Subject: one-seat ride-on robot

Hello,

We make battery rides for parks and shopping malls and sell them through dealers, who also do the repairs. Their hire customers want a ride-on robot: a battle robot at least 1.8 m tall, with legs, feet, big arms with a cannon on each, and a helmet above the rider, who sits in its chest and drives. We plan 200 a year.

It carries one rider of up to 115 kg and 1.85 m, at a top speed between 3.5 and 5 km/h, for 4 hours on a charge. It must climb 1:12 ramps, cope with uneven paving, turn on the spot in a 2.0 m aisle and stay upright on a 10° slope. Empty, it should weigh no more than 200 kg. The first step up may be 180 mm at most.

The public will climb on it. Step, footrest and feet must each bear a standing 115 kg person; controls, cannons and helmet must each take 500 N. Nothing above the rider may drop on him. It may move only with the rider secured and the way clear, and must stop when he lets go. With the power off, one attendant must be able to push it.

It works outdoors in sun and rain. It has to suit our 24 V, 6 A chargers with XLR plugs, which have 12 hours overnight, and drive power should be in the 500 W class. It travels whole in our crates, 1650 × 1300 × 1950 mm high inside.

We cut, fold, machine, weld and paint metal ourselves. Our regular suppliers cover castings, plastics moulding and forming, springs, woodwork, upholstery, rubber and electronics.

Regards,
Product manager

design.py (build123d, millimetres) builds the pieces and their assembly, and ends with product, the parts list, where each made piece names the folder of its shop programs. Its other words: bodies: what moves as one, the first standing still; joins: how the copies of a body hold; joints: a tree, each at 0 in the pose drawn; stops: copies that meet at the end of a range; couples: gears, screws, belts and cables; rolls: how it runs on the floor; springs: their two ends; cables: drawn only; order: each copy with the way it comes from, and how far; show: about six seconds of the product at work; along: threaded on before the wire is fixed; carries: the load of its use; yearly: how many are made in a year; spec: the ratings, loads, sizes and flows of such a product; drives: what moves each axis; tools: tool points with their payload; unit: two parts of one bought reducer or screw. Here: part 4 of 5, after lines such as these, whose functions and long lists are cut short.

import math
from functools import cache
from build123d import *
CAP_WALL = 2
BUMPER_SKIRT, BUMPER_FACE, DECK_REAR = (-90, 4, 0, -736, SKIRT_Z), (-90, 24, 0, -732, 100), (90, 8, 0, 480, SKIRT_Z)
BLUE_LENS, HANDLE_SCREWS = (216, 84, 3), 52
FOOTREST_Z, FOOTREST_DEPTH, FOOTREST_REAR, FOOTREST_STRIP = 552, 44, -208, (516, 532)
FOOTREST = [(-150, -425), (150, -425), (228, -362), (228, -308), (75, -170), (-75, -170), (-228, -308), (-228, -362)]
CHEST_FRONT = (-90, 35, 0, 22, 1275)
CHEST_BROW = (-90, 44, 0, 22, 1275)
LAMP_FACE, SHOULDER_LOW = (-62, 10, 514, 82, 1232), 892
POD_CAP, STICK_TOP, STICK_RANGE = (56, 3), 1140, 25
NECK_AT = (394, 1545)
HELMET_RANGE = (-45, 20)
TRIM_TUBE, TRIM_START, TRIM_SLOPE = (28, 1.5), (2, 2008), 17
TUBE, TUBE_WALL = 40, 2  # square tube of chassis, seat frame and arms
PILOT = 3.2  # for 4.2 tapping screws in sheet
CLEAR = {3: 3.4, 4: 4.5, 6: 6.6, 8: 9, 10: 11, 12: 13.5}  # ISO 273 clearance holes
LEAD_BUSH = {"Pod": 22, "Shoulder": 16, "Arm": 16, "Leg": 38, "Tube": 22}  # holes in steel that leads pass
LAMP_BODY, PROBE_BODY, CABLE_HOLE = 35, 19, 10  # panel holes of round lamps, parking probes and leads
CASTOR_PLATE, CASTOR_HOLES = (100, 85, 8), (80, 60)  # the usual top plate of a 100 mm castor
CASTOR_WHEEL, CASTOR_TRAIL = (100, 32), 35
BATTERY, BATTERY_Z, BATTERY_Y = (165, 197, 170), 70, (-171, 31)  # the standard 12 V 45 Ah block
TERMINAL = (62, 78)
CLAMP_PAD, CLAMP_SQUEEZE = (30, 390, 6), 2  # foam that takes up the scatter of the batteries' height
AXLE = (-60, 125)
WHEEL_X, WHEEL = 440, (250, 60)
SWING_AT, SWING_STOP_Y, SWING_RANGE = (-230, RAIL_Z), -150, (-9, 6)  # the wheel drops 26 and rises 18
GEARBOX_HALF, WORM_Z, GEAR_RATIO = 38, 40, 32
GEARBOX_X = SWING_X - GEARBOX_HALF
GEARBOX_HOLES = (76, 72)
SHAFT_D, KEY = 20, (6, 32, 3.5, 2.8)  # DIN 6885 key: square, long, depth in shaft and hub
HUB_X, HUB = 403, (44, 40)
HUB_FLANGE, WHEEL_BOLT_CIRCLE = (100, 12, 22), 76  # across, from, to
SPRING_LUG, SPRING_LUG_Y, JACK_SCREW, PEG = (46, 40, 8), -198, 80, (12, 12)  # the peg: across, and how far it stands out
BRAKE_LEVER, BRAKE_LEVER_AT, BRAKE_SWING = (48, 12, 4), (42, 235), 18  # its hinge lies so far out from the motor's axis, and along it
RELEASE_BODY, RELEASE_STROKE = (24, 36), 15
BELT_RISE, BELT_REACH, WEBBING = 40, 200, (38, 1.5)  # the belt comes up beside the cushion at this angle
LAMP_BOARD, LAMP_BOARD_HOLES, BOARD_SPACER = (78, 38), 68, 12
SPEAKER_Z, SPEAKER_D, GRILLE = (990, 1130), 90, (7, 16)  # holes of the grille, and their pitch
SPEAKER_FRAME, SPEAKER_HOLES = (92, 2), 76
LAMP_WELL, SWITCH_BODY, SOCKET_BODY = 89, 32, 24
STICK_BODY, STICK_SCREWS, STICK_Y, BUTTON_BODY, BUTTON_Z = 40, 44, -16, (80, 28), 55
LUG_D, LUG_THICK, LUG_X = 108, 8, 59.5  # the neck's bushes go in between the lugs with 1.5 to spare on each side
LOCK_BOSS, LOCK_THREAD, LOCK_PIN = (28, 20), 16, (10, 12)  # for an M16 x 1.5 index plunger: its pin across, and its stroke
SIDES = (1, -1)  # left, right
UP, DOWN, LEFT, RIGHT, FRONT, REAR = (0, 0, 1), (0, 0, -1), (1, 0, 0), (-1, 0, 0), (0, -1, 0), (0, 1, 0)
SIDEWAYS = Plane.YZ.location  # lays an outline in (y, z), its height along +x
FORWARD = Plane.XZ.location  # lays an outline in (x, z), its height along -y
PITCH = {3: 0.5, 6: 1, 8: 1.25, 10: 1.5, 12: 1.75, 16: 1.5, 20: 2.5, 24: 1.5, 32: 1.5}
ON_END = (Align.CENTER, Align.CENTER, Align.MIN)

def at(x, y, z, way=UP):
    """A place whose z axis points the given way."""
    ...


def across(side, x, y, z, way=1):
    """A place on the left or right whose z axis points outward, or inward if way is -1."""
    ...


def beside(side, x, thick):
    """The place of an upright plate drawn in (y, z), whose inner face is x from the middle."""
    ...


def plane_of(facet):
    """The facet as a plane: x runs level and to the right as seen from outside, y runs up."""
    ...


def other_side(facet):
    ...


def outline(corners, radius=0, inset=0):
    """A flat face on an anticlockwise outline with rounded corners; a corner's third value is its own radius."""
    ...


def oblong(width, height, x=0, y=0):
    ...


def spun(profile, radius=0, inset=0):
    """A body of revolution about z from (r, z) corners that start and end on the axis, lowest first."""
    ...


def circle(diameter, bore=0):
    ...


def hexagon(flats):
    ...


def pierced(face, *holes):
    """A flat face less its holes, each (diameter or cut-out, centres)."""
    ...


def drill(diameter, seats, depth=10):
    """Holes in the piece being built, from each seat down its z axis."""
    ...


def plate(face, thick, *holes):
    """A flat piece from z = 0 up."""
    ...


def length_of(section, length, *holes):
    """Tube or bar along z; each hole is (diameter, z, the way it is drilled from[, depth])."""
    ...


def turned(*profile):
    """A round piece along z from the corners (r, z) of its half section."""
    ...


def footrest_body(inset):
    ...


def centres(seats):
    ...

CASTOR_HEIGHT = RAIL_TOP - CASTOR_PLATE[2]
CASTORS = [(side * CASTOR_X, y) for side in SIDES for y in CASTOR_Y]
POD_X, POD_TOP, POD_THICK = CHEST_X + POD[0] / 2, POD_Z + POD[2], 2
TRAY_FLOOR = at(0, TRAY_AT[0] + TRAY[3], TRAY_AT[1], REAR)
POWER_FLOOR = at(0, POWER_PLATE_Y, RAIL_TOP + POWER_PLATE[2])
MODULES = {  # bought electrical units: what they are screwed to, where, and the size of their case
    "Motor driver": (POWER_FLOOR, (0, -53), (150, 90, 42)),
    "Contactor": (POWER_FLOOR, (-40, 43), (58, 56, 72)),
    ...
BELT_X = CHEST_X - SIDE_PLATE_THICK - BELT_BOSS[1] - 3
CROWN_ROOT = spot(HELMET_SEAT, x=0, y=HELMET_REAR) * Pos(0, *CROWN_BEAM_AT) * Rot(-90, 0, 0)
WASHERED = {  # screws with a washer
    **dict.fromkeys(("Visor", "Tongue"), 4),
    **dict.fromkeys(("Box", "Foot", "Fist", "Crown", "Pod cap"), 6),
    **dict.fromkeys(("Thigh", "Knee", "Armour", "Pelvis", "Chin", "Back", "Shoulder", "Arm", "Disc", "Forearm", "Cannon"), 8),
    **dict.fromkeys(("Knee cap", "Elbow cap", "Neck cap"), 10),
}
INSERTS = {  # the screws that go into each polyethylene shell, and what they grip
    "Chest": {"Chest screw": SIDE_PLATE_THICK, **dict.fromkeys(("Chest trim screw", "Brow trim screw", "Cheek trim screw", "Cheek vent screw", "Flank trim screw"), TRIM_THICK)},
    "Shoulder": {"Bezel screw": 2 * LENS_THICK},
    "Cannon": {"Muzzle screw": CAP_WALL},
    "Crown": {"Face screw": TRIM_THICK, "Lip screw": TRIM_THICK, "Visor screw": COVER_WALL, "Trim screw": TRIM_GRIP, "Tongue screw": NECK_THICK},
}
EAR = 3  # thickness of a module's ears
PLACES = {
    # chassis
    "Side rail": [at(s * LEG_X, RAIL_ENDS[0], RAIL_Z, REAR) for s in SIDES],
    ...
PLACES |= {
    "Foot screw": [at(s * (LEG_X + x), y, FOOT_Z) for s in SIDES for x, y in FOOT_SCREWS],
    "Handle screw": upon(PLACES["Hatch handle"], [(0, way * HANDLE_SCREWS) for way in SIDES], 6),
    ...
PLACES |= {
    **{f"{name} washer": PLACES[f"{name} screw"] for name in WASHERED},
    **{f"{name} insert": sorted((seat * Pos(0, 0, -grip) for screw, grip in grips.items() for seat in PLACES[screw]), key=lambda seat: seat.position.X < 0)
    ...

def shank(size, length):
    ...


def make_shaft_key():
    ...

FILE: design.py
# ================================================================ bought units

def rounded_box(width, depth, height, radius, x=0, y=0, z=0):
    """A case that stands on z."""
    return Solid.extrude(Pos(x, y, z) * outline(oblong(width, depth), radius), (0, 0, height))


def make_castor_top():
    with BuildPart() as top:
        add(Pos(0, 0, -4) * plate(outline(oblong(*CASTOR_PLATE[:2]), 8), 4, (CLEAR[8], oblong(*CASTOR_HOLES))))
        add(turned((0, -20), (6, -20), (6, -10), (28, -10), (28, -4), (0, -4)))
    return top.part


def make_castor_fork():
    head, axle, gap = CASTOR_HEIGHT - 10, (CASTOR_TRAIL, CASTOR_WHEEL[0] / 2), CASTOR_WHEEL[1] / 2 + 0.3
    leg = outline([(-20, head - 10, 0), (axle[0] - 12, axle[1] - 12), (axle[0] + 16, axle[1] - 12), (22, head - 10, 0)], 12)
    with BuildPart() as fork:
        add(turned((6.05, head - 10), (30, head - 10), (30, head), (6.05, head)))
        for side in SIDES:
            extrude(beside(side, gap, 3) * leg, 3, LEFT)
        extrude(at(0, *axle, LEFT) * circle(10), gap + 8, both=True)
    return fork.part


def make_castor_wheel():
    r, half = CASTOR_WHEEL[0] / 2, CASTOR_WHEEL[1] / 2
    side = [(5.05, half), (14, half), (18, 4), (34, 4), (37, half), (r - 4, half), (r, half - 5)]
    return turned(*((radius, -z) for radius, z in side), *reversed(side))


def make_wheel_rim():
    half, seat = WHEEL[1] / 2, HUB_X + HUB_FLANGE[2] - WHEEL_X
    with BuildPart() as rim:
        add(turned((HUB[0] / 2 + 0.05, seat), (84, seat), (84, -half), (88, -half), (88, half), (84, half), (84, seat + 6), (HUB[0] / 2 + 0.05, seat + 6)))
        with PolarLocations(WHEEL_BOLT_CIRCLE / 2, 4, 45):
            Hole(CLEAR[8] / 2)
    return rim.part


def make_tyre():
    r, half = WHEEL[0] / 2, WHEEL[1] / 2
    with BuildPart() as tyre:
        revolve(Plane.XZ * outline([(88, -half, 0), (r, -half), (r, half), (88, half, 0)], 16), Axis.Z)
    return tyre.part


def make_gearbox():
    """The case of the worm gear, with seats for its four bearings; it bolts on by either side."""
    with BuildPart() as case:
        extrude(SIDEWAYS * outline(oblong(104, 122, 0, 11), 12), GEARBOX_HALF, both=True)
        extrude(at(0, 52, WORM_Z, REAR) * circle(76), 10, REAR)
        room = [(0, -39), (12.7, -39), (12.7, -36), (23.5, -36), (23.5, -24), (20, -24), (20, -16), (33, -16)]
        add(SIDEWAYS * turned(*room, *((r, -z) for r, z in reversed(room))), mode=Mode.SUBTRACT)
        add(at(0, 0, WORM_Z, REAR) * turned((0, -49), (9, -49), (9, -48), (14, -48), (14, 63), (0, 63)), mode=Mode.SUBTRACT)
        for side in SIDES:
            drill(8, [across(side, GEARBOX_HALF, y, z) for y, z in oblong(*GEARBOX_HOLES)], 16)
    return case.part


def make_output_shaft():
    """With its bronze wheel; the end is 20 with a DIN 6885 keyway and an M12 thread."""
    shoulder, journal, seat = HUB_X - GEARBOX_X, 12.48, SHAFT_D / 2 - 0.01
    end = shoulder + HUB[1] - 1
    with BuildPart() as shaft:
        add(turned((0, -38), (journal, -38), (journal, -24), (15, -24), (15, -12), (30.5, -12), (30.5, 12), (15, 12), (15, 24), (journal, 24),
                   (journal, shoulder), (seat, shoulder), (seat, end), (6, end), (6, end + 20), (5, end + 21), (0, end + 21)))
        add(Pos(0, 0, shoulder) * make_shaft_key(), mode=Mode.SUBTRACT)
    return shaft.part


def make_bearing(bore, outside, width):
    inner, outer = bore / 2, outside / 2
    low, high = inner + 0.3 * (outer - inner), outer - 0.25 * (outer - inner)
    return turned((inner, 0), (low, 0), (low, 0.5), (high, 0.5), (high, 0), (outer, 0), (outer, width), (high, width), (high, width - 0.5),
                  (low, width - 0.5), (low, width), (inner, width))


def make_motor_stator():
    """Steel can, magnets, and the end shield with its bearing seat."""
    return turned((36, 62), (38, 62), (38, 222), (7, 222), (7, 218), (14, 218), (14, 210), (35, 210), (35, 170), (27, 170), (27, 80), (35, 80), (35, 62))


def make_motor_rotor():
    """Worm, armature, commutator, brake disc and encoder magnet on one shaft."""
    lands = [(5.98, -48), (7.5, -40), (9, -25), (7.5, 25), (5.98, 44), (26, 80), (5.98, 170), (12, 178), (5.98, 200), (25, 226), (5.98, 230), (10, 252)]
    ends = [z for r, z in lands[1:]] + [256]
    return turned((0, lands[0][1]), *(corner for (r, z), end in zip(lands, ends) for corner in ((r, z), (r, end))), (0, ends[-1]))


def make_motor_brake():
    """With a fork for its release lever, and an arm that stops the sheath of the lever's cable."""
    (out, along), (length, width, thick) = BRAKE_LEVER_AT, BRAKE_LEVER
    tip = out + length
    with BuildPart() as brake:
        add(turned((26, 222), (35, 222), (35, 248), (7, 248), (7, 230.3), (26, 230.3)))
        extrude(FORWARD * outline([(30, 226), (50, 226), (50, 246), (64, 262), (tip + 6, 262), (tip + 6, 270), (60, 270), (30, 248)]), 6, REAR, both=True)
        extrude(FORWARD * outline(oblong(20, 22, 45, along)), thick / 2 + 0.2, REAR, both=True, mode=Mode.SUBTRACT)
        extrude(FORWARD * Pos(out, along) * circle(5), 6, REAR, both=True)
        drill(5.5, [at(tip, 0, 270)])
    return brake.part


def make_brake_lever():
    (out, along), (length, width, thick) = BRAKE_LEVER_AT, BRAKE_LEVER
    with BuildPart() as lever:
        with BuildSketch(Plane.XZ):
            SlotCenterPoint((out + length / 2, along), (out, along), width)
            with Locations((out, along)):
                Circle(2.55, mode=Mode.SUBTRACT)
        extrude(amount=thick / 2, both=True)
    return lever.part


def make_motor_encoder():
    return turned((12, 248), (22, 248), (22, 264), (0, 264), (0, 257), (12, 257))


def make_battery():
    width, length, height = BATTERY
    with BuildPart() as battery:
        add(rounded_box(width, length, height, 6))
        for side in SIDES:
            add(rounded_box(44, 44, 14, 4, side * (width / 2 - 18), length / 2 - 18, height - 12), mode=Mode.SUBTRACT)
            extrude(Pos(side * TERMINAL[0], TERMINAL[1], height - 12) * circle(16), 10, UP)
    return battery.part


def make_module(name):
    """A potted case with two ears."""
    width, depth, height = MODULES[name][2]
    with BuildPart() as module:
        add(plate(outline(oblong(width + 30, 16), 4), EAR, (CLEAR[4], [(side * (width / 2 + 8), 0) for side in SIDES])))
        add(rounded_box(width, depth, height, 4))
    return module.part


def panel_part(body, depth, *front):
    """A round part that sits in a panel's hole; front is its half section outside the panel."""
    return turned((0, -depth), (body / 2 - 0.5, -depth), (body / 2, 0.5 - depth), (body / 2, 0), *front, (0, front[-1][1]))


def snap_in(hole, wall, depth, *front):
    """A panel part with two catches behind the wall."""
    with BuildPart() as part:
        add(panel_part(hole - 0.3, depth, *front))
        for side in SIDES:
            barb = [(side * (hole / 2 + out), -wall - 0.15 - down) for out, down in ((-1.5, 0), (0.45, 0), (-0.3, 3), (-1.5, 3))]
            extrude(Plane.XZ * outline(barb), 1.5, REAR, both=True)
    return part.part


def make_probe(wall):
    return snap_in(PROBE_BODY, wall, 18, (11.5, 0), (11.5, 1), (9, 2.5))


def make_round_lamp():
    return snap_in(LAMP_BODY, CAP_WALL, 14, (28, 0), (28, 5), (24, 10), (14, 12))


def make_lead_bush(hole, wall):
    with BuildPart() as bush:
        add(snap_in(hole, wall, wall + 4, (hole / 2 + 1.5, 0), (hole / 2 + 1.5, 1.5)))
        Hole(hole / 2 - 2)
    return bush.part


def make_panel_nut(size):
    with BuildPart() as nut:
        extrude(hexagon(size + 6), 5, UP)
        Hole(size / 2)
    return nut.part


def make_trim_plug():
    return panel_part(TRIM_TUBE[0] - 2 * TRIM_TUBE[1] - 0.1, 12, (TRIM_TUBE[0] / 2, 0), (TRIM_TUBE[0] / 2, 2), (9, 4))


def make_tube_plug():
    with BuildPart() as plug:
        extrude(outline(oblong(TUBE, TUBE), 2 * TUBE_WALL), 3, UP)
        extrude(outline(oblong(TUBE, TUBE), 2 * TUBE_WALL, TUBE_WALL - 0.03), 14, DOWN)
    return plug.part


def make_clamp_pad():
    return plate(outline(oblong(*CLAMP_PAD[:2])), CLAMP_PAD[2])

def make_lock_body():
    with BuildPart() as body:
        add(turned(*shank(LOCK_THREAD, LOCK_BOSS[1] + LUG_THICK), (0, 0)))
        extrude(hexagon(19), 8, UP)
        Hole(LOCK_PIN[0] / 2 + 0.03)
    return body.part


def make_lock_pin():
    return turned(*shank(LOCK_PIN[0], LOCK_BOSS[1] + LUG_THICK + LOCK_PIN[1])[:3], (LOCK_PIN[0] / 2, 8), (9, 8), (9, 22), (12.5, 26), (12.5, 31), (9, 34), (0, 34))


def make_blue_lamp():
    return length_of(circle(56), 12)


def make_main_switch():
    with BuildPart() as switch:
        add(panel_part(SWITCH_BODY, 36, (24, 0), (24, 4), (15, 6)))
        add(rounded_box(9, 34, 16, 3, z=5))
    return switch.part


def make_charge_socket():
    with BuildPart() as socket:
        add(panel_part(SOCKET_BODY, 26, (16, 0), (16, 3)))
        drill(16, [at(0, 0, 3)], 14)
    return socket.part


def make_release_body():
    with BuildPart() as body:
        add(panel_part(*RELEASE_BODY, (17, 0), (17, 4)))
        Hole(8.05)
    return body.part


def make_release_knob():
    """Both cables hook into the end of its rod."""
    return turned((0, -RELEASE_BODY[1]), (8, -RELEASE_BODY[1]), (8, 4), (10, 4), (10, 18), (20, 22), (20, 28), (15, 31), (0, 31))


def make_light_strip(size):
    return plate(outline(oblong(*size[:2]), 5), size[2])


def make_footrest_strip():
    """A flexible light strip stuck round the front of the rim."""
    low, high = FOOTREST_STRIP
    with BuildPart() as strip:
        add(footrest_body(-4))
        add(footrest_body(0), mode=Mode.SUBTRACT)
        add(rounded_box(600, 200, high - low, 0, 0, FOOTREST[3][1] - 110, low), mode=Mode.INTERSECT)
    return strip.part


def make_hatch_handle():
    half = HANDLE_SCREWS + 10
    with BuildPart() as handle:
        extrude(SIDEWAYS * outline([(-half, 0, 0), (22 - half, 0, 0), (34 - half, 20), (half - 34, 20), (half - 22, 0, 0), (half, 0, 0), (half, 6, 0),
                                    (half - 17, 6, 0), (half - 30, 28), (30 - half, 28), (17 - half, 6, 0), (-half, 6, 0)], 5), 10, both=True)
        drill(CLEAR[4], [at(0, way * HANDLE_SCREWS, 6) for way in SIDES])
    return handle.part


def make_stop_box():
    with BuildPart() as box:
        add(rounded_box(56, 50, 54, 5))
        drill(22.1, [at(0, 25, 27, REAR)], 24)
        drill(PILOT, [at(x, 0, 0, DOWN) for x, y in centres(PLACES["Stop screw"])], 14)
    return box.part


def make_stop_button():
    return turned((0, -20), (11, -20), (11, 4), (20, 4), (20, 14), (15, 19), (0, 21))


def make_speaker():
    r = SPEAKER_D / 2
    with BuildPart() as speaker:
        add(plate(outline(oblong(SPEAKER_FRAME[0], SPEAKER_FRAME[0]), 8), SPEAKER_FRAME[1], (2 * r - 12, [(0, 0)]), (CLEAR[4], oblong(SPEAKER_HOLES, SPEAKER_HOLES))))
        add(turned((r - 6, 0), (r, 0), (r, 4), (20, 26), (25, 26), (25, 42), (0, 42), (0, 20), (12, 20)))
    return speaker.part


def make_joystick_base():
    """The gate's two ends are the stick's stops."""
    lean, reach = math.tan(math.radians(STICK_RANGE)), 5 / math.cos(math.radians(STICK_RANGE))
    with BuildPart() as base:
        add(plate(outline(oblong(56, 56), 6), 4, (CLEAR[4], oblong(STICK_SCREWS, STICK_SCREWS))))
        add(turned((0, -45), (STICK_BODY / 2 - 0.25, -45), (STICK_BODY / 2 - 0.25, 0), (22, 4), (22, 10), (18, 12), (19, 17), (14, 20), (0, 20)))
        extrude(SIDEWAYS * outline([(-reach, 0), (reach, 0), (reach + 30 * lean, 30), (-reach - 30 * lean, 30)]), 5.2, both=True, mode=Mode.SUBTRACT)
        extrude(SIDEWAYS * circle(16.1), 9.1, both=True, mode=Mode.SUBTRACT)
    return base.part


def make_joystick():
    top = STICK_TOP - POD_TOP
    with BuildPart() as stick:
        add(spun([(0, 0), (5, 0, 0), (5, top - 46, 0), (12, top - 40), (14, top), (0, top)], 6))
        extrude(SIDEWAYS * circle(16), 9, both=True)
    return stick.part


def make_button_panel():
    with BuildPart() as panel:
        extrude(outline(oblong(*BUTTON_BODY), 2, 0.1), 15, DOWN)
        for side in SIDES:  # catches
            barb = [(side * (BUTTON_BODY[0] / 2 + out), -POD_THICK - down) for out, down in ((-1, 0), (0.5, 0), (-0.1, 4), (-1, 4))]
            extrude(Plane.XZ * outline(barb), 6, REAR, both=True)
        add(rounded_box(BUTTON_BODY[0] + 10, BUTTON_BODY[1] + 8, 3, 4))
        with GridLocations(20, 0, 4, 1):
            Cylinder(6, 6, align=ON_END)
    return panel.part


def belt_end(side, strap, case):
    """An anchor plate for an M10 bolt, with the reel or the buckle on it."""
    with BuildPart() as end:
        extrude(beside(side, BELT_X, 3) * pierced(outline(strap, 12), (CLEAR[10], [(0, 0)])), 3, LEFT)
        add(case)
    return end.part


def make_belt_reel():
    """It lies behind the cushion, under the backrest."""
    return belt_end(-1, oblong(44, 72, 0, 20), rounded_box(58, 54, 46, 6, 28 - BELT_X, 5, 20))


def make_belt_buckle():
    """Its stalk holds it flat against the side of the seat."""
    return belt_end(1, oblong(BELT_REACH + 15, 30, (15 - BELT_REACH) / 2), rounded_box(22, 56, 46, 6, BELT_X - 1, -BELT_REACH, -23))


def make_belt_webbing():
    (width, thick), side = WEBBING, -BELT_X - 3
    with BuildPart() as webbing:
        extrude(outline([(side - thick, -BELT_REACH - thick, 8 + thick), (BELT_X - 12, -BELT_REACH - thick), (BELT_X - 12, -BELT_REACH), (side, -BELT_REACH, 8), (side, -20), (side - thick, -20)]),
                width / 2, UP, both=True)
    return webbing.part


# ================================================================ what is made and what is bought

PURPLE, ORANGE, GREY = "#5a32b4", "#f29a1e", "#66728c"
SAME_SHAPE = {"Knee stud": "cover_stud", "Armour stud": "cover_stud", "Knee cap": "joint_cap", "Elbow cap": "joint_cap", "Neck cap": "joint_cap", "Crown plate": "fist_plate"}
# Machine screws that have neither locknut nor thread lock are bought with a nylon locking patch
FASTENERS = {
    "ISO4017 M8x12": ["Castor bolt with thread lock"],
    "ISO4017 M8x20": ["Gearbox bolt with thread lock", "Clamp bolt"],
    "ISO4017 M8x16": ["Wheel bolt with thread lock", "Stirrup bolt"],
    "ISO4017 M10x16": ["Belt bolt with thread lock"],
    "ISO4017 M10x20": ["Swing screw with thread lock"],
    "ISO4017 M10x25": ["Footrest bolt with thread lock"],
    "ISO4017 M10x55": ["Spigot bolt"],
    "ISO4017 M12x20": ["Foot bolt with thread lock", "Hip bolt with thread lock"],
    f"ISO4017 M12x{JACK_SCREW}": ["Jack screw"],
    "ISO4032 M12": ["Jack nut"],
    "ISO10511 M4": ["Handle nut", "Lens nut", "Card reader nut", "Speaker nut"],
    "ISO7040 M6": ["Tread nut"],
    "ISO7040 M10": ["Spigot nut"],
    "ISO7040 M12": ["Hub nut"],
    "ISO7380 M6x12": ["Spring plate screw"],
    "ISO7380 M6x16": ["Step screw", "Pod screw", "Box screw", "Foot screw", "Cushion screw", "Backrest screw", "Fist screw", "Crown screw"],
    "ISO7380 M6x20": ["Tread screw"],
    "ISO7380 M8x16": ["Thigh screw", "Knee screw", "Armour screw", "Pelvis screw", "Chin screw", "Back screw", "Arm screw"],
    "ISO7380 M8x20": ["Shoulder screw", "Disc screw", "Forearm screw", "Cannon screw"],
    "ISO7380 M10x20": ["Knee cap screw", "Elbow cap screw", "Neck cap screw"],
    "ISO4762 M6x70": ["Pod cap screw"],
    "ISO4762 M8x16": ["Helmet stop"],
    "ISO7045 M3x6": ["Board screw", "Lamp board screw"],
    "ISO7045 M3x12": ["Lamp spacer screw"],
    "ISO7045 M4x8": ["Chest screw", "Muzzle screw", "Trim screw"],
    "ISO7045 M4x10": ["Joystick screw", "Visor screw", "Tongue screw"],
    "ISO7045 M4x12": ["Lens screw", "Card reader screw", "Speaker screw", "Chest trim screw", "Brow trim screw", "Cheek trim screw", "Cheek vent screw",
                      "Flank trim screw", "Bezel screw", "Face screw", "Lip screw"],
    "ISO7045 M4x16": ["Handle screw"],
    "TAPPING 4.2x9.5": ["Pod floor screw", *(f"{name} screw" for name in MODULES if name != "Card reader")],
    "TAPPING 4.2x13": ["Stop screw"],
}
GEARMOTOR = "worm gearbox motor 32:1, 24 V 230 W, with spring brake 2 N m, its release lever and Hall encoder"
RELEASE = "twist-lock release knob with two Bowden cables and a switch 24 V 2 A"
CASTOR = "swivel castor 100 mm, 200 kg"
WHEEL_UNIT = "solid rubber wheel 250 x 60, 250 kg"
JOYSTICK = "proportional Hall joystick 5 V, spring centred, with two opposed outputs of 0.5 to 4.5 V"
BELT = "lap belt with reel and buckle switch"
LOCK = "index plunger M16 x 1.5 with a spring, a rest position and a 10 mm hardened pin"
STOP = "emergency stop button in its box, two normally closed contacts 24 V 10 A"


def made(material, finish, *names):
    return {name: {"folder": SAME_SHAPE.get(name, name.lower().replace(" ", "_")), "material": material, "finish": finish} for name in names}


def bought(kind, material, finish, grams, *names, **more):
    return {name: {"bought": kind, "material": material, "finish": finish, "grams": grams, **more} for name in names}


def thread(size, start, end, male=False):
    return {"male": male, "d": size, "pitch": PITCH[size], "from": list(start), "to": list(end)}


CHASSIS = ["Side rail", "Cross rail", "Step bearer", "Nose bar", "Toe hoop", "Heel hoop", "Step tab", "Outrigger", "Toe prop", "Toe pad", "Heel prop", "Heel pad", "Castor plate",
           "Pedestal", "Pedestal plate", "Spring peg", "Battery tray", "Battery divider", "Clamp post", "Power plate", "Clamp bar", "Box stud", "Swing sleeve", "Spring lug"]
LEG_FRAMES = ["Leg post", "Foot flange", "Post top", "Leg plate", "Knee stub", "Knee stay", "Knee spacer", "Thigh spacer", "Knee stud", "Armour stud",
              "Footrest cheek", "Footrest beam", "Footrest bearer", "Footrest deck", "Stirrup stud"]
SEAT_FRAME = ["Hip flange", "Hip beam", "Seat rail", "Seat cross rail", "Back upright", "Seat side", "Shoulder tube", "Shoulder stud", "Backrest strap",
              "Seat tab", "Pelvis stud", "Chin stud", "Back stud", "Belt boss", "Pod arm", "Neck lug", "Lock boss", "Control tray"]
ARM_FRAMES = ["Arm tube", "Forearm tube", "Fist plate", "Arm spigot", "Arm spacer", "Elbow spacer", "Cannon sleeve"]
NECK_FRAME = ["Neck boss", "Boss ring", "Neck link", "Neck sleeve", "Stop stud", "Crown bearer", "Crown beam", "Crown plate"]
SHAFT_END = HUB_X + HUB[1] - GEARBOX_X - 1

PIECES = {
    **made("mild steel S235", "black paint", *CHASSIS, *LEG_FRAMES, *SEAT_FRAME, *ARM_FRAMES, *NECK_FRAME, "Pod box", "Pod floor"),
    **made("structural steel S355", "black paint", "Swing arm", "Swing pin", "Stop pin"),
    **made("mild steel S235", "#484c5c paint", "Neck front"),
    **made("mild steel S235", f"{PURPLE} paint", "Neck side", "Neck back"),
    **made("steel C45", "zinc steel", "Wheel hub", "Neck axle"),
    **made("aluminium 6061-T6", "aluminium", "Cannon bar"),
    **made("aluminium 5052-H32", f"{PURPLE} paint", "Spring plate"),
    **made("acetal (POM)", "black plastic", "Spring seat", "Spring arbor"),
    **made("mild steel S235", "zinc steel", "Pod sleeve"),
    **made("spring steel", "zinc steel", "Drive spring", "Helmet spring left", "Helmet spring right"),
    **made("stainless steel 304", "stainless steel", "Helmet trim left", "Helmet trim right"),
    **made("aluminium 5052-H32", "black paint", "Step plate", "Footrest tread", "Stirrup"),
    **made("ABS", f"{PURPLE} paint", "Platform", "Centre box", "Leg half left", "Leg half right", "Footrest shell", "Pelvis", "Chin", "Back cover",
           "Arm half left", "Arm half right", "Pod boss", "Shoulder disc", "Neck cap"),
    **made("ABS", f"{GREY} paint", "Knee cover", "Thigh armour", "Knee cap", "Elbow cap"),
    **made("ABS", "#2c2448 paint", "Muzzle"),
    **made("HDPE", f"{PURPLE} plastic", "Chest left", "Chest right", "Shoulder left", "Shoulder right", "Forearm", "Cannon", "Crown"),
    **made("acrylic", f"{ORANGE} plastic", "Toe rib", "Knee band", "Armour strip", "Chest trim", "Brow trim", "Cheek trim", "Flank trim"),
    **made("acrylic", f"{GREY} plastic", "Thigh panel", "Cheek vent", "Lamp bezel", "Helmet lip"),
    **made("acrylic", "black plastic", "Face plate", "Face cheek"),
    **made("acrylic", "white plastic", "Lamp lens"),
    **made("acrylic", "#2864f0 plastic", "Blue lens"),
    **made("acrylic", "#9a6ef0 plastic", "Pod cap"),
    **made("PC", "#9ad2ff plastic", "Drum lens"),
    **made("PC", "#8248dc plastic", "Visor"),
    **made("foam", "#d8d2b4 plastic", "Cushion", "Backrest"),
    **made("fabric", "#1e1e22 plastic", "Cushion cover", "Backrest cover"),
    **made("plywood", "plywood", "Cushion board", "Backrest board"),
    **made("FR4", "green plastic", "Main board", "Lamp board"),
    **{name: {"bought": kind} for kind, names in FASTENERS.items() for name in names},
    "Helmet stop washer": {"bought": "ISO7089 M8"},
    "Belt washer": {"bought": "ISO7089 M10"},
    **{f"{name} washer": {"bought": f"ISO7089 M{size}"} for name, size in WASHERED.items()},
    "Visor washer": {"bought": "NYLON M4"},
    **{f"{name} insert": {"bought": "INSERT M4x5"} for name in INSERTS},
    "Joystick nut": {"bought": "CLINCH M4"},
    "Pod nut": {"bought": "CLINCH M6"},
    "Pod cap nut": {"bought": "CLINCH M6"},
    "Board standoff": {"bought": "STANDOFF M3x12"},
    **bought("large washer ISO 7093 size 10", "steel", "zinc steel", 12, "Swing washer", "Axle washer"),
    **bought("large washer ISO 7093 size 12", "steel", "zinc steel", 22, "Hub washer"),
    **bought("mudguard washer 4.3 x 16 x 1", "steel", "zinc steel", 1.5, "Handle washer"),
    **bought("flanged bronze bush ISO 2795 20 x 24 x 20", "sintered bronze", "bronze", 26, "Swing bush", "Neck bush"),
    **bought("parallel key DIN 6885 6 x 6 x 32", "steel C45", "steel", 9, "Shaft key"),
    **bought("pack of shim washers 10.5 x 25, 0.5 each", "stainless steel 304", "stainless steel", 6, "Footrest shim"),
    **bought("shim ring DIN 988 20 x 28 x 1.2", "stainless steel 304", "stainless steel", 3, "Neck shim"),
    **bought(LOCK, "steel", "blackened steel", 45, "Lock body", threads=[thread(LOCK_THREAD, (0, 0, 0), (0, 0, -LOCK_BOSS[1] - LUG_THICK), male=True)]),
    **bought(LOCK, "steel", "black plastic", 35, "Lock pin"),
    **bought("ribbed plug for 40 x 40 x 2 tube", "HDPE", "black plastic", 8, "Upright plug", "Bearer plug"),
    **bought("self-adhesive EPDM foam strip 30 x 6", "foam", "black rubber", 10, "Clamp pad"),
    **bought("tee nut M6", "steel", "zinc steel", 5, "Cushion nut", "Backrest nut", threads=[thread(6, (0, 0, 1.5), (0, 0, -9))]),
    **bought("hexagon spacer M3 x 12", "brass", "brass", 2, "Lamp spacer", threads=[thread(3, (0, 0, 0), (0, 0, BOARD_SPACER))]),
    **bought("pull handle 104 mm", "PA6", "black plastic", 25, "Hatch handle"),
    **bought(CASTOR, "steel", "zinc steel", 300, "Castor top", "Castor fork"),
    **bought(CASTOR, "PA6", "#c83c28 plastic", 280, "Castor wheel"),
    **bought(WHEEL_UNIT, "aluminium", "aluminium", 700, "Wheel rim"),
    **bought(WHEEL_UNIT, "rubber", "black rubber", 1600, "Tyre"),
    **bought(GEARMOTOR, "aluminium", "aluminium", 1300, "Gearbox",
             threads=[thread(8, (side * GEARBOX_HALF, y, z), (side * (GEARBOX_HALF - 16), y, z)) for side in SIDES for y, z in oblong(*GEARBOX_HOLES)]),
    **bought(GEARMOTOR, "alloy steel 42CrMo4", "steel", 900, "Output shaft", threads=[thread(12, (0, 0, SHAFT_END), (0, 0, SHAFT_END + 21), male=True)]),
    **bought(GEARMOTOR, "bearing steel 100Cr6", "steel", 80, "Output bearing"),
    **bought(GEARMOTOR, "bearing steel 100Cr6", "steel", 22, "Rotor bearing"),
    **bought(GEARMOTOR, "steel", "black paint", 1700, "Motor stator"),
    **bought(GEARMOTOR, "steel", "copper", 1400, "Motor rotor"),
    **bought(GEARMOTOR, "steel", "zinc steel", 520, "Motor brake"),
    **bought(GEARMOTOR, "steel", "zinc steel", 20, "Brake lever"),
    **bought(RELEASE, "PA6", "black plastic", 60, "Release body", threads=[thread(RELEASE_BODY[0], (0, 0, -1), (0, 0, -16), male=True)]),
    **bought(RELEASE, "PA6", "#e6c81e plastic", 30, "Release knob"),
    **bought(GEARMOTOR, "PA6", "black plastic", 30, "Motor encoder"),
    **bought("sealed lead battery 12 V 45 Ah", "ABS", "#32363c plastic", 13500, "Battery"),
    **bought("two-channel motor driver 24 V 2 x 30 A with brake outputs, charge inhibit, a pulled-down enable input and a serial time-out", "aluminium", "aluminium", 600, "Motor driver"),
    **bought("contactor 80 A with a 12 V 4 W coil", "PA6", "black plastic", 350, "Contactor"),
    **bought("fuse box with a 50 A fuse, two 10 A fuses and a minus bar", "PA6", "#b42820 plastic", 110, "Main fuse"),
    **bought("ultrasonic parking module 12 V, 6 channels", "ABS", "black plastic", 60, "Probe module"),
    **bought("junction box for lights 12 V 5 A", "ABS", "black plastic", 40, "Light junction"),
    **bought("converter 24 V to 12 V 10 A", "aluminium", "aluminium", 240, "Converter"),
    **bought("sound module with amplifier 12 V 2 x 10 W", "ABS", "black plastic", 70, "Sound module"),
    **bought("radio receiver 433 MHz 12 V", "ABS", "black plastic", 30, "Radio receiver"),
    **bought("card reader 13.56 MHz 12 V", "ABS", "black plastic", 90, "Card reader"),
    **bought("main switch 24 V 100 A", "PA6", "#b42820 plastic", 110, "Main switch", threads=[thread(SWITCH_BODY, (0, 0, -1), (0, 0, -16), male=True)]),
    **bought("panel nut M32 x 1.5", "PA6", "black plastic", 3, "Switch nut", threads=[thread(SWITCH_BODY, (0, 0, 0), (0, 0, 5))]),
    **bought("charging socket XLR 24 V 6 A", "PA6", "black plastic", 25, "Charge socket", threads=[thread(SOCKET_BODY, (0, 0, -1), (0, 0, -16), male=True)]),
    **bought("panel nut M24 x 1.5", "PA6", "black plastic", 2, "Socket nut", "Release nut", threads=[thread(SOCKET_BODY, (0, 0, 0), (0, 0, 5))]),
    **{f"{name} lead bush": {"bought": f"snap-in grommet for a {hole} mm hole", "material": "PA6", "finish": "black plastic", "grams": 1} for name, hole in LEAD_BUSH.items()},
    **bought("end plug for 28 mm tube", "ABS", "#9a9ca4 plastic", 4, "Trim plug"),
    **bought("ultrasonic probe 40 kHz", "ABS", f"{PURPLE} paint", 12, "Base probe"),
    **bought("round LED lamp 12 V 1 W", "PC", "#b496f5 plastic", 35, "Drum lamp", "Disc lamp"),
    **bought("round LED lamp 12 V 1 W", "PC", "#8c84b4 plastic", 35, "Muzzle lamp"),
    **bought("flat blue LED lamp 12 V 1 W", "PC", "#3c78ff plastic", 25, "Blue lamp"),
    **bought("amber LED strip 12 V 3 W", "PC", f"{ORANGE} plastic", 100, "Side strip"),
    **bought("white LED strip 12 V 2 W", "PC", "white plastic", 35, "Front strip"),
    **bought("flexible white LED strip 12 V 3 W", "PVC", "white plastic", 45, "Footrest strip"),
    **bought("loudspeaker 90 mm 4 ohm 10 W", "steel", "black paint", 260, "Speaker"),
    **bought("keypad with four buttons 5 V", "ABS", "#3c3c42 plastic", 40, "Button panel"),
    **bought(JOYSTICK, "PA6", "black plastic", 130, "Joystick base"),
    **bought(JOYSTICK, "PA6", "black plastic", 50, "Joystick"),
    **bought(STOP, "ABS", "#8c1414 plastic", 90, "Stop box"),
    **bought(STOP, "PA6", "#d21e1e plastic", 25, "Stop button"),
    **bought(BELT, "steel", "black plastic", 300, "Belt reel", "Belt buckle"),
    **bought(BELT, "fabric", "black", 40, "Belt webbing"),
}


# ================================================================ joins, bodies and joints

HANDS = ("left", "right")


def copies(name, shape):
    return [place * shape for place in PLACES[name]]


def each(*names):
    """All copies of the named pieces; a name with a number stands for that copy alone."""
    return [copy for name in names for copy in ([f"{name}-{k + 1}" for k in range(len(PLACES[name]))] if name in PLACES else [name])]


def of(hand, *names):
    """The copies on the left (0) or right (1)."""
    return [copy for name in names for k, copy in enumerate(each(name)) if 2 * k // len(each(name)) == hand]


def paired(how, base, *names):
    """Joins each copy to the copy of the base that is its share."""
    bases = each(base)
    return [[copy, bases[k * len(bases) // len(each(name))], how] for name in names for k, copy in enumerate(each(name))]


def bridged(how, base, *names):
    """Joins each copy to every copy of the base."""
    return [[copy, other, how] for copy in each(*names) for other in each(base)]


OUTER_LEG, INNER_LEG = ("Leg half left-1", "Leg half right-2"), ("Leg half right-1", "Leg half left-2")
OUTER_ARM, INNER_ARM = ("Arm half left-1", "Arm half right-2"), ("Arm half right-1", "Arm half left-2")
LEG_HALVES = ("Leg half left-1", "Leg half right-1", "Leg half right-2", "Leg half left-2")  # in the order of their panels and drum lamps

# All welds are MIG
JOINS = [
    *bridged("weld", "Side rail", "Cross rail"),
    *paired("weld", "Side rail", "Outrigger", "Pedestal", "Swing pin", "Stop pin", "Toe hoop", "Heel hoop", "Heel prop"),
    *bridged("weld", "Nose bar", "Step bearer"),
    *bridged("weld", "Cross rail-1", "Step bearer", "Step tab-2", "Step tab-4"),
    ["Step tab-1", "Step bearer-1", "weld"], ["Step tab-3", "Step bearer-3", "weld"],
    *bridged("weld", "Cross rail-2", "Battery tray", "Clamp post-1"),
    *bridged("weld", "Cross rail-3", "Battery tray", "Clamp post-2", "Power plate"),
    *bridged("weld", "Cross rail-4", "Power plate"),
    *paired("weld", "Battery tray", "Battery divider"),
    *paired("weld", "Outrigger", "Castor plate"),
    ["Toe prop-1", "Outrigger-1", "weld"], ["Toe prop-2", "Outrigger-3", "weld"],
    *paired("weld", "Toe prop", "Toe pad", "Spring peg"),
    *paired("weld", "Heel prop", "Heel pad"),
    *paired("weld", "Pedestal plate", "Pedestal"),
    *paired("weld", "Clamp bar", "Box stud"),
    *paired("weld", "Swing arm", "Swing sleeve", "Spring lug"),
    *paired("weld", "Leg post", "Foot flange", "Post top", "Leg plate", "Knee stub", "Thigh spacer"),
    *paired("weld", "Knee stay", "Knee stub", "Knee spacer"),
    *paired("weld", "Leg plate", "Knee spacer", "Knee stud", "Armour stud"),
    *paired("weld", "Footrest beam", "Footrest cheek", "Footrest bearer"),
    *paired("weld", "Footrest deck", "Footrest bearer"),
    *paired("weld", "Footrest bearer", "Stirrup stud"),
    *paired("weld", "Hip beam", "Hip flange", "Seat rail"),
    *bridged("weld", "Seat rail", "Seat cross rail-1", "Seat cross rail-2"),
    *paired("weld", "Seat rail", "Back upright", "Seat side", "Pod arm", "Seat tab"),
    *([stud, f"Seat cross rail-{k % 2 + 1}", "weld"] for k, stud in enumerate(each("Pelvis stud"))),
    *bridged("weld", "Back upright", "Seat cross rail-3", "Shoulder tube", "Control tray"),
    *paired("weld", "Back upright", "Seat side", "Back stud"),
    *bridged("weld", "Seat side", "Shoulder tube", "Backrest strap"),
    *paired("weld", "Seat side", "Pod arm", "Shoulder stud", "Belt boss"),
    *paired("weld", "Seat cross rail-1", "Chin stud"),
    *paired("weld", "Seat cross rail-3", "Neck lug"),
    ["Lock boss-1", "Neck lug-1", "weld"],
    *paired("weld", "Arm tube", "Forearm tube", "Arm spigot", "Arm spacer", "Elbow spacer"),
    *paired("weld", "Forearm tube", "Fist plate", "Cannon sleeve"),
    *bridged("weld", "Neck side", "Neck front", "Neck back", "Neck sleeve", "Stop stud", "Crown bearer"),
    *paired("weld", "Neck link", "Neck side", "Neck boss"),
    *paired("weld", "Neck boss", "Boss ring"),
    *paired("weld", "Crown beam", "Crown bearer", "Crown plate"),
    *paired("press", "Swing sleeve", "Swing bush"),
    *paired("press", "Neck sleeve", "Neck bush"),
    *paired("press", "Control tray", "Board standoff"),
    *paired("press", "Pod box", "Pod nut", "Pod cap nut", "Joystick nut"),
    *paired("press", "Back upright", "Upright plug"),
    *paired("press", "Footrest bearer", "Bearer plug"),
    *([insert, f"{name} {HANDS[hand]}-1", "press"] for name in ("Chest", "Shoulder") for hand in (0, 1) for insert in of(hand, f"{name} insert")),
    *paired("press", "Cannon", "Cannon insert"),
    *paired("press", "Crown", "Crown insert"),  # all inserts are knurled, and pressed in hot
    *paired("press", "Cushion board", "Cushion nut"),
    *paired("press", "Backrest board", "Backrest nut"),
    *paired("snap", "Platform", "Base probe"),
    *paired("snap", "Pedestal plate", "Leg lead bush"),
    *paired("snap", "Shoulder tube", "Tube lead bush"),
    *paired("snap", "Pod box", "Button panel", "Pod lead bush"),
    *paired("snap", "Seat side", "Shoulder lead bush"),
    *paired("snap", "Arm tube", "Arm lead bush"),
    *paired("snap", "Drum lens", "Drum lamp"),
    *paired("snap", "Shoulder disc", "Disc lamp"),
    *paired("snap", "Muzzle", "Muzzle lamp"),
    *([plug, f"Helmet trim {HANDS[hand]}-1", "glue"] for hand in (0, 1) for plug in of(hand, "Trim plug")),
    *paired("glue", "Clamp bar", "Clamp pad"),
    *paired("glue", "Platform", "Toe rib", "Side strip", "Front strip"),
    *paired("glue", "Blue lens", "Blue lamp"),
    *paired("glue", "Knee cover", "Knee band"),
    *paired("glue", "Thigh armour", "Armour strip"),
    *([panel, half, "glue"] for panel, half in zip(each("Thigh panel"), LEG_HALVES)),
    *([lens, half, "glue"] for lens, half in zip(each("Drum lens"), LEG_HALVES)),
    *paired("glue", "Footrest shell", "Footrest strip"),
    *paired("glue", "Cushion board", "Cushion"),
    *paired("glue", "Backrest board", "Backrest"),
    *paired("glue", "Cushion", "Cushion cover"),
    *paired("glue", "Backrest", "Backrest cover"),
]

GEARMOTOR_CASE = ("Gearbox", "Output bearing", "Rotor bearing", "Motor stator", "Motor brake", "Motor encoder")
HELMET = (*NECK_FRAME, "Neck front", "Neck back", "Neck side", "Neck bush", "Helmet stop washer", "Helmet stop", "Spring plate", "Spring plate screw",
          "Crown", "Crown insert", "Crown washer", "Crown screw", "Tongue washer", "Tongue screw", "Face plate", "Face cheek", "Face screw", "Helmet lip", "Lip screw",
          "Visor", "Visor washer", "Visor screw", "Helmet trim left", "Helmet trim right", "Trim screw", "Trim plug")
BODIES = {"frame": each("Side rail"), "helmet": each(*HELMET), "helmet lock": each("Lock pin"), "stop button": each("Stop button"), "brake release": each("Release knob")}
JOINTS = [
    # The lock pin holds the helmet, and stays drawn in its rest position. The two springs give 2, 37 and 53 N m when it is open, riding and crated,
    # against 0, 31 and 39 N m of weight: let go, it rises, and 20 N on the beak brings it down
    {"name": "helmet", "type": "hinge", "on": "frame", "moves": "helmet", "at": [0, *NECK_AT], "axis": LEFT, "range": HELMET_RANGE,
     "holds_by": ["Lock pin-1", "Neck side-1"], "after": {"helmet lock": LOCK_PIN[1]}},
    {"name": "helmet lock", "type": "slide", "on": "frame", "moves": "helmet lock", "at": list(PLACES["Lock pin"][0].position), "axis": LEFT, "range": [0, LOCK_PIN[1]]},
    # The stop button latches inside its unit, and is twisted to let go
    {"name": "stop button", "type": "slide", "on": "frame", "moves": "stop button", "at": list(PLACES["Stop button"][0].position), "axis": REAR, "range": [0, 4]},
    # Pulled and twisted, the knob holds both brakes open for pushing, and its switch keeps the contactor off; the twist is left out
    {"name": "brake release", "type": "slide", "on": "frame", "moves": "brake release", "at": list(PLACES["Release knob"][0].position),
     "axis": list(plane_of(DECK_REAR).z_dir), "range": [0, RELEASE_STROKE]},
]
STOPS = [{"joint": "helmet", "at": end, "between": ["Helmet stop-1", "Neck lug-1"]} for end in HELMET_RANGE]
for hand, (name, side) in enumerate(zip(HANDS, SIDES)):
    BODIES |= {f"{name} swing arm": [*of(hand, "Swing arm", "Swing sleeve", "Swing bush", "Spring lug", "Jack screw", "Jack nut", "Gearbox bolt with thread lock", *GEARMOTOR_CASE),
                                     of(hand, "Spring seat")[1]],
               f"{name} wheel": of(hand, "Output shaft", "Shaft key", "Wheel hub", "Hub washer", "Hub nut", "Wheel rim", "Tyre", "Wheel bolt with thread lock"),
               f"{name} rotor": of(hand, "Motor rotor"), f"{name} brake lever": of(hand, "Brake lever"), f"{name} stick": of(hand, "Joystick")}
    JOINTS += [
        {"name": f"{name} swing", "type": "hinge", "on": "frame", "moves": f"{name} swing arm", "at": [side * GEARBOX_X, *SWING_AT], "axis": LEFT,
         "range": SWING_RANGE},  # the wheel drops where the paving falls away
        {"name": f"{name} wheel", "type": "hinge", "on": f"{name} swing arm", "moves": f"{name} wheel", "at": [side * WHEEL_X, *AXLE], "axis": LEFT},
        {"name": f"{name} rotor", "type": "hinge", "on": f"{name} swing arm", "moves": f"{name} rotor", "at": list(PLACES["Motor rotor"][hand].position), "axis": REAR},
        {"name": f"{name} brake lever", "type": "hinge", "on": f"{name} swing arm", "moves": f"{name} brake lever",
         "at": [side * (GEARBOX_X + BRAKE_LEVER_AT[0]), AXLE[0] + BRAKE_LEVER_AT[1], AXLE[1] + WORM_Z], "axis": [0, 0, side], "range": [0, BRAKE_SWING]},
        {"name": f"{name} stick", "type": "hinge", "on": "frame", "moves": f"{name} stick", "at": list(PLACES["Joystick"][hand].position), "axis": LEFT,
         "range": [-STICK_RANGE, STICK_RANGE], "holds_by": "hand"}]  # let go, a spring inside the unit centres it
    STOPS += [{"joint": f"{name} swing", "at": end, "between": of(hand, "Swing arm", "Stop pin")} for end in SWING_RANGE]
    STOPS += [{"joint": f"{name} stick", "at": way * STICK_RANGE, "between": of(hand, "Joystick", "Joystick base")} for way in SIDES]
for k, (x, y) in enumerate(CASTORS, 1):
    BODIES |= {f"castor fork {k}": [f"Castor fork-{k}"], f"castor wheel {k}": [f"Castor wheel-{k}"]}
    JOINTS += [{"name": f"castor swivel {k}", "type": "hinge", "on": "frame", "moves": f"castor fork {k}", "at": [x, y, CASTOR_HEIGHT - 10], "axis": UP},
               {"name": f"castor wheel {k}", "type": "hinge", "on": f"castor fork {k}", "moves": f"castor wheel {k}",
                "at": [x, y + CASTOR_TRAIL, CASTOR_WHEEL[0] / 2], "axis": LEFT}]


# ================================================================ order of assembly

def place_of(copy):
    name, number = copy.rsplit("-", 1)
    return PLACES[name][int(number) - 1]


def put(pieces, way=None, travel=60):
    """Steps that bring copies in from one way, or each down its own z axis."""
    steps = {}
    for copy in pieces:
        steps.setdefault(way or tuple(round(v, 4) + 0.0 for v in Plane(place_of(copy)).z_dir), []).append(copy)
    return [{"put": together, "from": list(way), "travel": travel} for way, together in steps.items()]


def led_in(pieces, *moves):
    """A step by several straight moves, listed from the pieces' place outward."""
    return [{"put": pieces, "path": [[length * v for v in way] for way, length in moves]}]


def in_turn(pieces, way=None, travel=60):
    return [step for copy in pieces for step in put([copy], way, travel)]


def aside(name, first, *steps):
    """Built aside, starting from one piece."""
    return {"group": name, "steps": [{"put": each(first)}, *(step for some in steps for step in some)]}


def group(name, first, *steps, way, travel):
    """Built aside, and then brought straight in."""
    return [aside(name, first, *steps), *put([f"@{name}"], way, travel)]


def facing(facet):
    return tuple(round(v, 4) for v in plane_of(facet).z_dir)


def inward(hand):
    return (RIGHT, LEFT)[hand]


def outward(hand):
    return (LEFT, RIGHT)[hand]


def drive_steps(hand):
    """The spring goes in slack between its seats before the jack screw is wound in."""
    out = outward(hand)
    return [*group(f"{HANDS[hand]} drive", f"Swing arm-{hand + 1}",
                   put(of(hand, "Swing sleeve"), out, 100), put(of(hand, "Spring lug"), inward(hand)), put(of(hand, "Swing bush")),
                   put(of(hand, *GEARMOTOR_CASE, "Brake lever", "Output shaft", "Motor rotor"), inward(hand), 180), put(of(hand, "Gearbox bolt with thread lock")),
                   put(of(hand, "Shaft key"), REAR, 20), in_turn(of(hand, "Wheel hub", "Hub washer", "Hub nut"), out, 70), way=out, travel=110),
            *in_turn(of(hand, "Swing washer", "Swing screw with thread lock")),
            aside(f"{HANDS[hand]} spring", f"Drive spring-{hand + 1}", put(of(hand, "Spring seat")[:1], FRONT, 30), put(of(hand, "Spring seat")[1:], REAR, 30)),
            *led_in([f"@{HANDS[hand]} spring"], (REAR, PEG[1] + 2), (inward(hand), 90)),
            *group(f"{HANDS[hand]} jack", f"Jack screw-{hand + 1}", put(of(hand, "Jack nut"), FRONT, JACK_SCREW), way=REAR, travel=JACK_SCREW),
            *put(of(hand, "Wheel rim", "Tyre"), out, 80), *put(of(hand, "Wheel bolt with thread lock"))]


def leg_steps(hand):
    """The bare frame is bolted down from above; the outer half then comes over the instep, drops behind it and closes on the frame."""
    out, lens = outward(hand), 2 * hand + 1
    return [*group(f"{HANDS[hand]} leg", f"Leg post-{hand + 1}",
                   put(of(hand, "Foot flange"), DOWN), put(of(hand, "Post top"), UP), put(of(hand, "Leg plate"), FRONT), put(of(hand, "Knee spacer", "Thigh spacer"), out, 150),
                   in_turn(of(hand, "Knee stub", "Knee stay"), inward(hand)), put(of(hand, "Knee stud", "Armour stud")), way=UP, travel=60),
            *put(of(hand, "Foot bolt with thread lock"), UP, 440),
            aside(f"{HANDS[hand]} outer leg half", OUTER_LEG[hand], put([f"Thigh panel-{lens}"], out), in_turn([f"Drum lens-{lens}", f"Drum lamp-{lens}"])),
            *led_in([f"@{HANDS[hand]} outer leg half"], (out, 9), (UP, 17), (out, 130)),
            *put(of(hand, "Knee cap")), *put([*of(hand, "Knee cap washer"), f"Thigh washer-{lens}"]), *put([*of(hand, "Knee cap screw"), f"Thigh screw-{lens}"])]


def leg_cover_steps(hand):
    lens = 2 * hand + 2
    return [*group(f"{HANDS[hand]} inner leg half", INNER_LEG[hand], put([f"Thigh panel-{lens}"], inward(hand)), in_turn([f"Drum lens-{lens}", f"Drum lamp-{lens}"]),
                   way=inward(hand), travel=120),
            *in_turn([f"Thigh washer-{lens}", f"Thigh screw-{lens}"], travel=25),
            *group(f"{HANDS[hand]} knee", f"Knee cover-{hand + 1}", put(of(hand, "Knee band"), FRONT, 100), way=FRONT, travel=100),
            *group(f"{HANDS[hand]} armour", f"Thigh armour-{hand + 1}", put(of(hand, "Armour strip")), way=FRONT, travel=100),
            *put(of(hand, "Knee washer", "Armour washer"), travel=25), *put(of(hand, "Knee screw", "Armour screw"), travel=25)]


def torso_side_steps(hand):
    name, out = HANDS[hand], outward(hand)
    lamp = facing(other_side(LAMP_FACE) if hand else LAMP_FACE)
    behind = tuple(-v for v in lamp)
    return [*group(f"{name} chest", f"Chest {name}", put(of(hand, "Chest insert"), travel=10), put(of(hand, "Chest trim"), facing(CHEST_FRONT)), put(of(hand, "Brow trim"), facing(CHEST_BROW)),
                   put(of(hand, "Cheek trim", "Cheek vent"), FRONT), put(of(hand, "Flank trim"), out),
                   put(of(hand, "Chest trim screw", "Brow trim screw", "Cheek trim screw", "Cheek vent screw", "Flank trim screw")), way=out, travel=280),
            *put(of(hand, "Chest screw")),
            *group(f"{name} shoulder", f"Shoulder {name}", put(of(hand, "Shoulder insert"), travel=10),
                   group(f"{name} lamp", f"Lamp lens-{hand + 1}", put(of(hand, "Lamp bezel"), lamp), put(of(hand, "Lamp spacer"), behind), put(of(hand, "Lamp spacer screw")),
                         put(of(hand, "Lamp board"), behind), put(of(hand, "Lamp board screw")), way=lamp, travel=40),
                   put(of(hand, "Bezel screw")), way=out, travel=90),
            *put(of(hand, "Shoulder washer")), *put(of(hand, "Shoulder screw", "Shoulder lead bush"))]


def arm_steps(hand):
    name, out = HANDS[hand], outward(hand)
    return [*group(f"{name} arm", f"Arm tube-{hand + 1}",
                   put(of(hand, "Forearm tube"), FRONT), put(of(hand, "Fist plate"), FRONT), put(of(hand, "Arm spigot"), inward(hand)),
                   put(of(hand, "Arm spacer", "Elbow spacer", "Cannon sleeve"), out, 130), put(of(hand, "Arm lead bush"), travel=440),
                   put([INNER_ARM[hand]], inward(hand), 460), put([OUTER_ARM[hand]], out, 110), put(of(hand, "Shoulder disc", "Elbow cap")),
                   put(of(hand, "Arm washer", "Disc washer", "Elbow cap washer")), put(of(hand, "Arm screw", "Disc screw", "Elbow cap screw", "Disc lamp")),
                   put(of(hand, "Forearm"), FRONT, 220), put(of(hand, "Fist washer")), put(of(hand, "Fist screw")),
                   put(of(hand, "Cannon bar"), out, 210), put(of(hand, "Forearm washer")), put(of(hand, "Forearm screw")),
                   group(f"{name} cannon", f"Cannon-{hand + 1}", put(of(hand, "Cannon insert"), travel=10), put(of(hand, "Muzzle")), put(of(hand, "Muzzle screw", "Muzzle lamp")), way=out, travel=180),
                   put(of(hand, "Cannon washer")), put(of(hand, "Cannon screw")), way=out, travel=400),
            *put(of(hand, "Spigot bolt"), UP, 70), *put(of(hand, "Spigot nut"), DOWN, 20)]


def pod_steps(hand):
    return [*group(f"{HANDS[hand]} pod", f"Pod box-{hand + 1}",
                   put(of(hand, "Pod nut", "Pod cap nut", "Joystick nut"), travel=10), put(of(hand, "Button panel")),
                   put(of(hand, "Joystick base", "Joystick")), put(of(hand, "Joystick screw")), put(of(hand, "Pod floor"), DOWN), put(of(hand, "Pod floor screw")),
                   in_turn(of(hand, "Pod sleeve", "Pod boss", "Pod cap", "Pod cap washer", "Pod cap screw"), travel=80), way=FRONT, travel=140),
            *put(of(hand, "Pod screw", "Pod lead bush"))]


def module_steps(floor):
    names = [name for name in MODULES if MODULES[name][0] is floor]
    return [*put(each(*names)), *put(each(*(f"{name} screw" for name in names)))]


def for_both(steps):
    return [*steps(0), *steps(1)]


ORDER = [
    # chassis
    {"put": ["Side rail-1"]}, *put(each("Cross rail"), RIGHT), *put(["Side rail-2"], RIGHT), *in_turn(each("Step bearer", "Nose bar"), FRONT),
    *put(each("Step tab", "Outrigger", "Pedestal", "Clamp post"), UP), *put(each("Power plate", "Pedestal plate"), UP),
    *in_turn(each("Toe prop", "Toe pad", "Heel prop", "Heel pad"), UP), *put(each("Spring peg")), *for_both(lambda hand: put(of(hand, "Toe hoop", "Heel hoop"), outward(hand))),
    *put(each("Castor plate", "Battery tray"), DOWN, 80), *put(each("Battery divider"), UP), *put(each("Swing pin", "Stop pin", "Leg lead bush")),
    *(step for k in range(1, 5) for step in put([f"Castor top-{k}", f"Castor fork-{k}", f"Castor wheel-{k}"], DOWN)), *put(each("Castor bolt with thread lock"), travel=20),
    *for_both(drive_steps),
    # power electrics and platform
    *module_steps(POWER_FLOOR),
    *group("platform", "Platform", put(each("Toe rib"), (0, -0.7, 0.7)), put(each("Side strip", "Front strip", "Base probe")),
           put(each("Release body", "Release knob")), put(each("Release nut")), way=UP, travel=260),
    *put(each("Step plate", "Foot washer")), *put(each("Step screw", "Foot screw")),
    # legs and seat frame
    *for_both(leg_steps),
    *group("seat frame", "Hip beam", put(each("Hip flange"), DOWN), put(each("Seat rail"), UP), put(["Seat cross rail-1", "Seat cross rail-2", *each("Back upright", "Seat tab")], UP),
           put(["Seat cross rail-3", "Control tray-1"], REAR), put(["Seat side-1"], LEFT), put(["Seat side-2"], RIGHT), put(each("Pod arm"), UP), put(each("Shoulder tube"), LEFT, 720),
           put(each("Backrest strap", "Shoulder stud", "Pelvis stud", "Chin stud", "Back stud", "Belt boss")), put(each("Neck lug"), REAR), put(each("Lock boss")),
           put(each("Board standoff"), FRONT, 20), put(each("Upright plug", "Tube lead bush"), travel=20),
           group("pelvis", "Pelvis", put(each("Stop box", "Stop button"), DOWN), put(each("Card reader")), put(each("Stop screw", "Card reader screw")),
                 put(each("Card reader nut")), way=DOWN, travel=90),
           put(each("Pelvis washer")[1::2]), put(each("Pelvis screw")[1::2]), way=UP, travel=60),
    *put(each("Hip bolt with thread lock"), UP, 45), *for_both(leg_cover_steps), *put(each("Pelvis washer")[::2]), *put(each("Pelvis screw")[::2]),
    *group("footrest", "Footrest beam", put(["Footrest cheek-1"], LEFT), put(["Footrest cheek-2"], RIGHT), in_turn(each("Footrest bearer", "Footrest deck"), UP), put(each("Stirrup stud", "Bearer plug")),
           group("footrest cover", "Footrest shell", put(each("Footrest strip"), FRONT), way=UP, travel=60), put(each("Footrest tread")), put(each("Tread screw")), put(each("Tread nut")), way=FRONT, travel=340),
    *put(each("Footrest shim"), DOWN, 50), *put(each("Footrest bolt with thread lock"), travel=30),
    # torso, arms and seat
    *for_both(torso_side_steps), *for_both(arm_steps), *for_both(pod_steps),
    *put(each("Chin"), FRONT), *put(each("Chin washer")), *put(each("Chin screw")),
    *group("backrest", "Backrest board", put(each("Backrest nut")), put(each("Backrest")), put(each("Backrest cover"), travel=110), way=UP, travel=540), *put(each("Backrest screw"), travel=30),
    *put(each("Belt reel", "Belt webbing", "Belt buckle"), FRONT, 180), *in_turn(each("Belt washer", "Belt bolt with thread lock"), travel=25),
    *group("cushion", "Cushion board", put(each("Cushion nut")), put(each("Cushion")), put(each("Cushion cover"), travel=120), way=FRONT, travel=480), *put(each("Cushion screw"), travel=175),
    *module_steps(TRAY_FLOOR), *put(each("Main board")), *put(each("Board screw")),
    *group("back cover", "Back cover", put(each("Speaker")), put(each("Speaker screw")), put(each("Speaker nut")), way=REAR, travel=140),
    *put(each("Back washer")), *put(each("Back screw")),
    # helmet
    *group("helmet", "Neck side-1", put(["Neck front-1"], (0, -0.7, -0.7)), put(each("Stop stud", "Crown bearer"), RIGHT), put(["Neck side-2"], RIGHT), put(["Neck back-1"], (0, 0.7, 0.7)), put(each("Neck sleeve"), LEFT, 120),
           in_turn(each("Crown beam", "Crown plate")),
           *(group(f"{HANDS[hand]} boss", f"Neck link-{hand + 1}", group(f"{HANDS[hand]} ringed boss", f"Neck boss-{hand + 1}", put(of(hand, "Boss ring"), outward(hand)), way=inward(hand), travel=150),
                   way=outward(hand), travel=60) for hand in (0, 1)),
           put(each("Neck bush"), travel=190),
           group("crown", "Crown", put(each("Crown insert"), travel=10), put(each("Face plate", "Face cheek", "Visor")), put(each("Helmet lip"), DOWN),
                 *(group(f"{HANDS[hand]} trim", f"Helmet trim {HANDS[hand]}", put(of(hand, "Trim plug"), travel=20), way=outward(hand), travel=60) for hand in (0, 1)),
                 put(each("Visor washer")), put(each("Face screw", "Lip screw", "Visor screw", "Trim screw")), way=tuple(round(v, 4) for v in Plane(CROWN_ROOT).z_dir), travel=680),
           put(each("Crown washer", "Tongue washer")), put(each("Crown screw", "Tongue screw")), way=UP, travel=160),
    *put(each("Neck shim", "Helmet stop washer"), REAR, 80), *put(each("Neck axle"), LEFT, 440), *in_turn(each("Helmet stop", "Spring arbor", "Helmet spring left", "Helmet spring right"), travel=180),
    *put(each("Spring plate")), *put(each("Spring plate screw")),
    *put(each("Lock body", "Lock pin"), travel=40), *put(each("Axle washer")), *put(each("Neck cap")), *put(each("Neck cap washer")), *put(each("Neck cap screw")),
    # the batteries go in last, and come out the same way: between the legs, with only the stirrup, the centre box and their clamp off
    *led_in(each("Battery"), (UP, 185), (FRONT, 900)),
    aside("battery clamp", "Clamp bar", put(each("Box stud", "Clamp pad"))), *led_in(["@battery clamp"], (UP, 40), (REAR, 900)), *put(each("Clamp bolt")),
    aside("centre box", "Centre box", put(each("Hatch handle", "Blue lens", "Main switch", "Charge socket")), put(each("Handle screw", "Lens screw", "Blue lamp")),
          put(each("Handle washer"), travel=40), put(each("Handle nut", "Lens nut", "Switch nut", "Socket nut"), travel=40)),
    *led_in(["@centre box"], (UP, 112), (REAR, 900)), *put(each("Box washer")), *put(each("Box screw")),
    *led_in(each("Stirrup"), (DOWN, 44), (FRONT, 700)), *for_both(lambda hand: led_in(of(hand, "Stirrup bolt"), (outward(hand), 20), (DOWN, 60), (outward(hand), 300))),
]
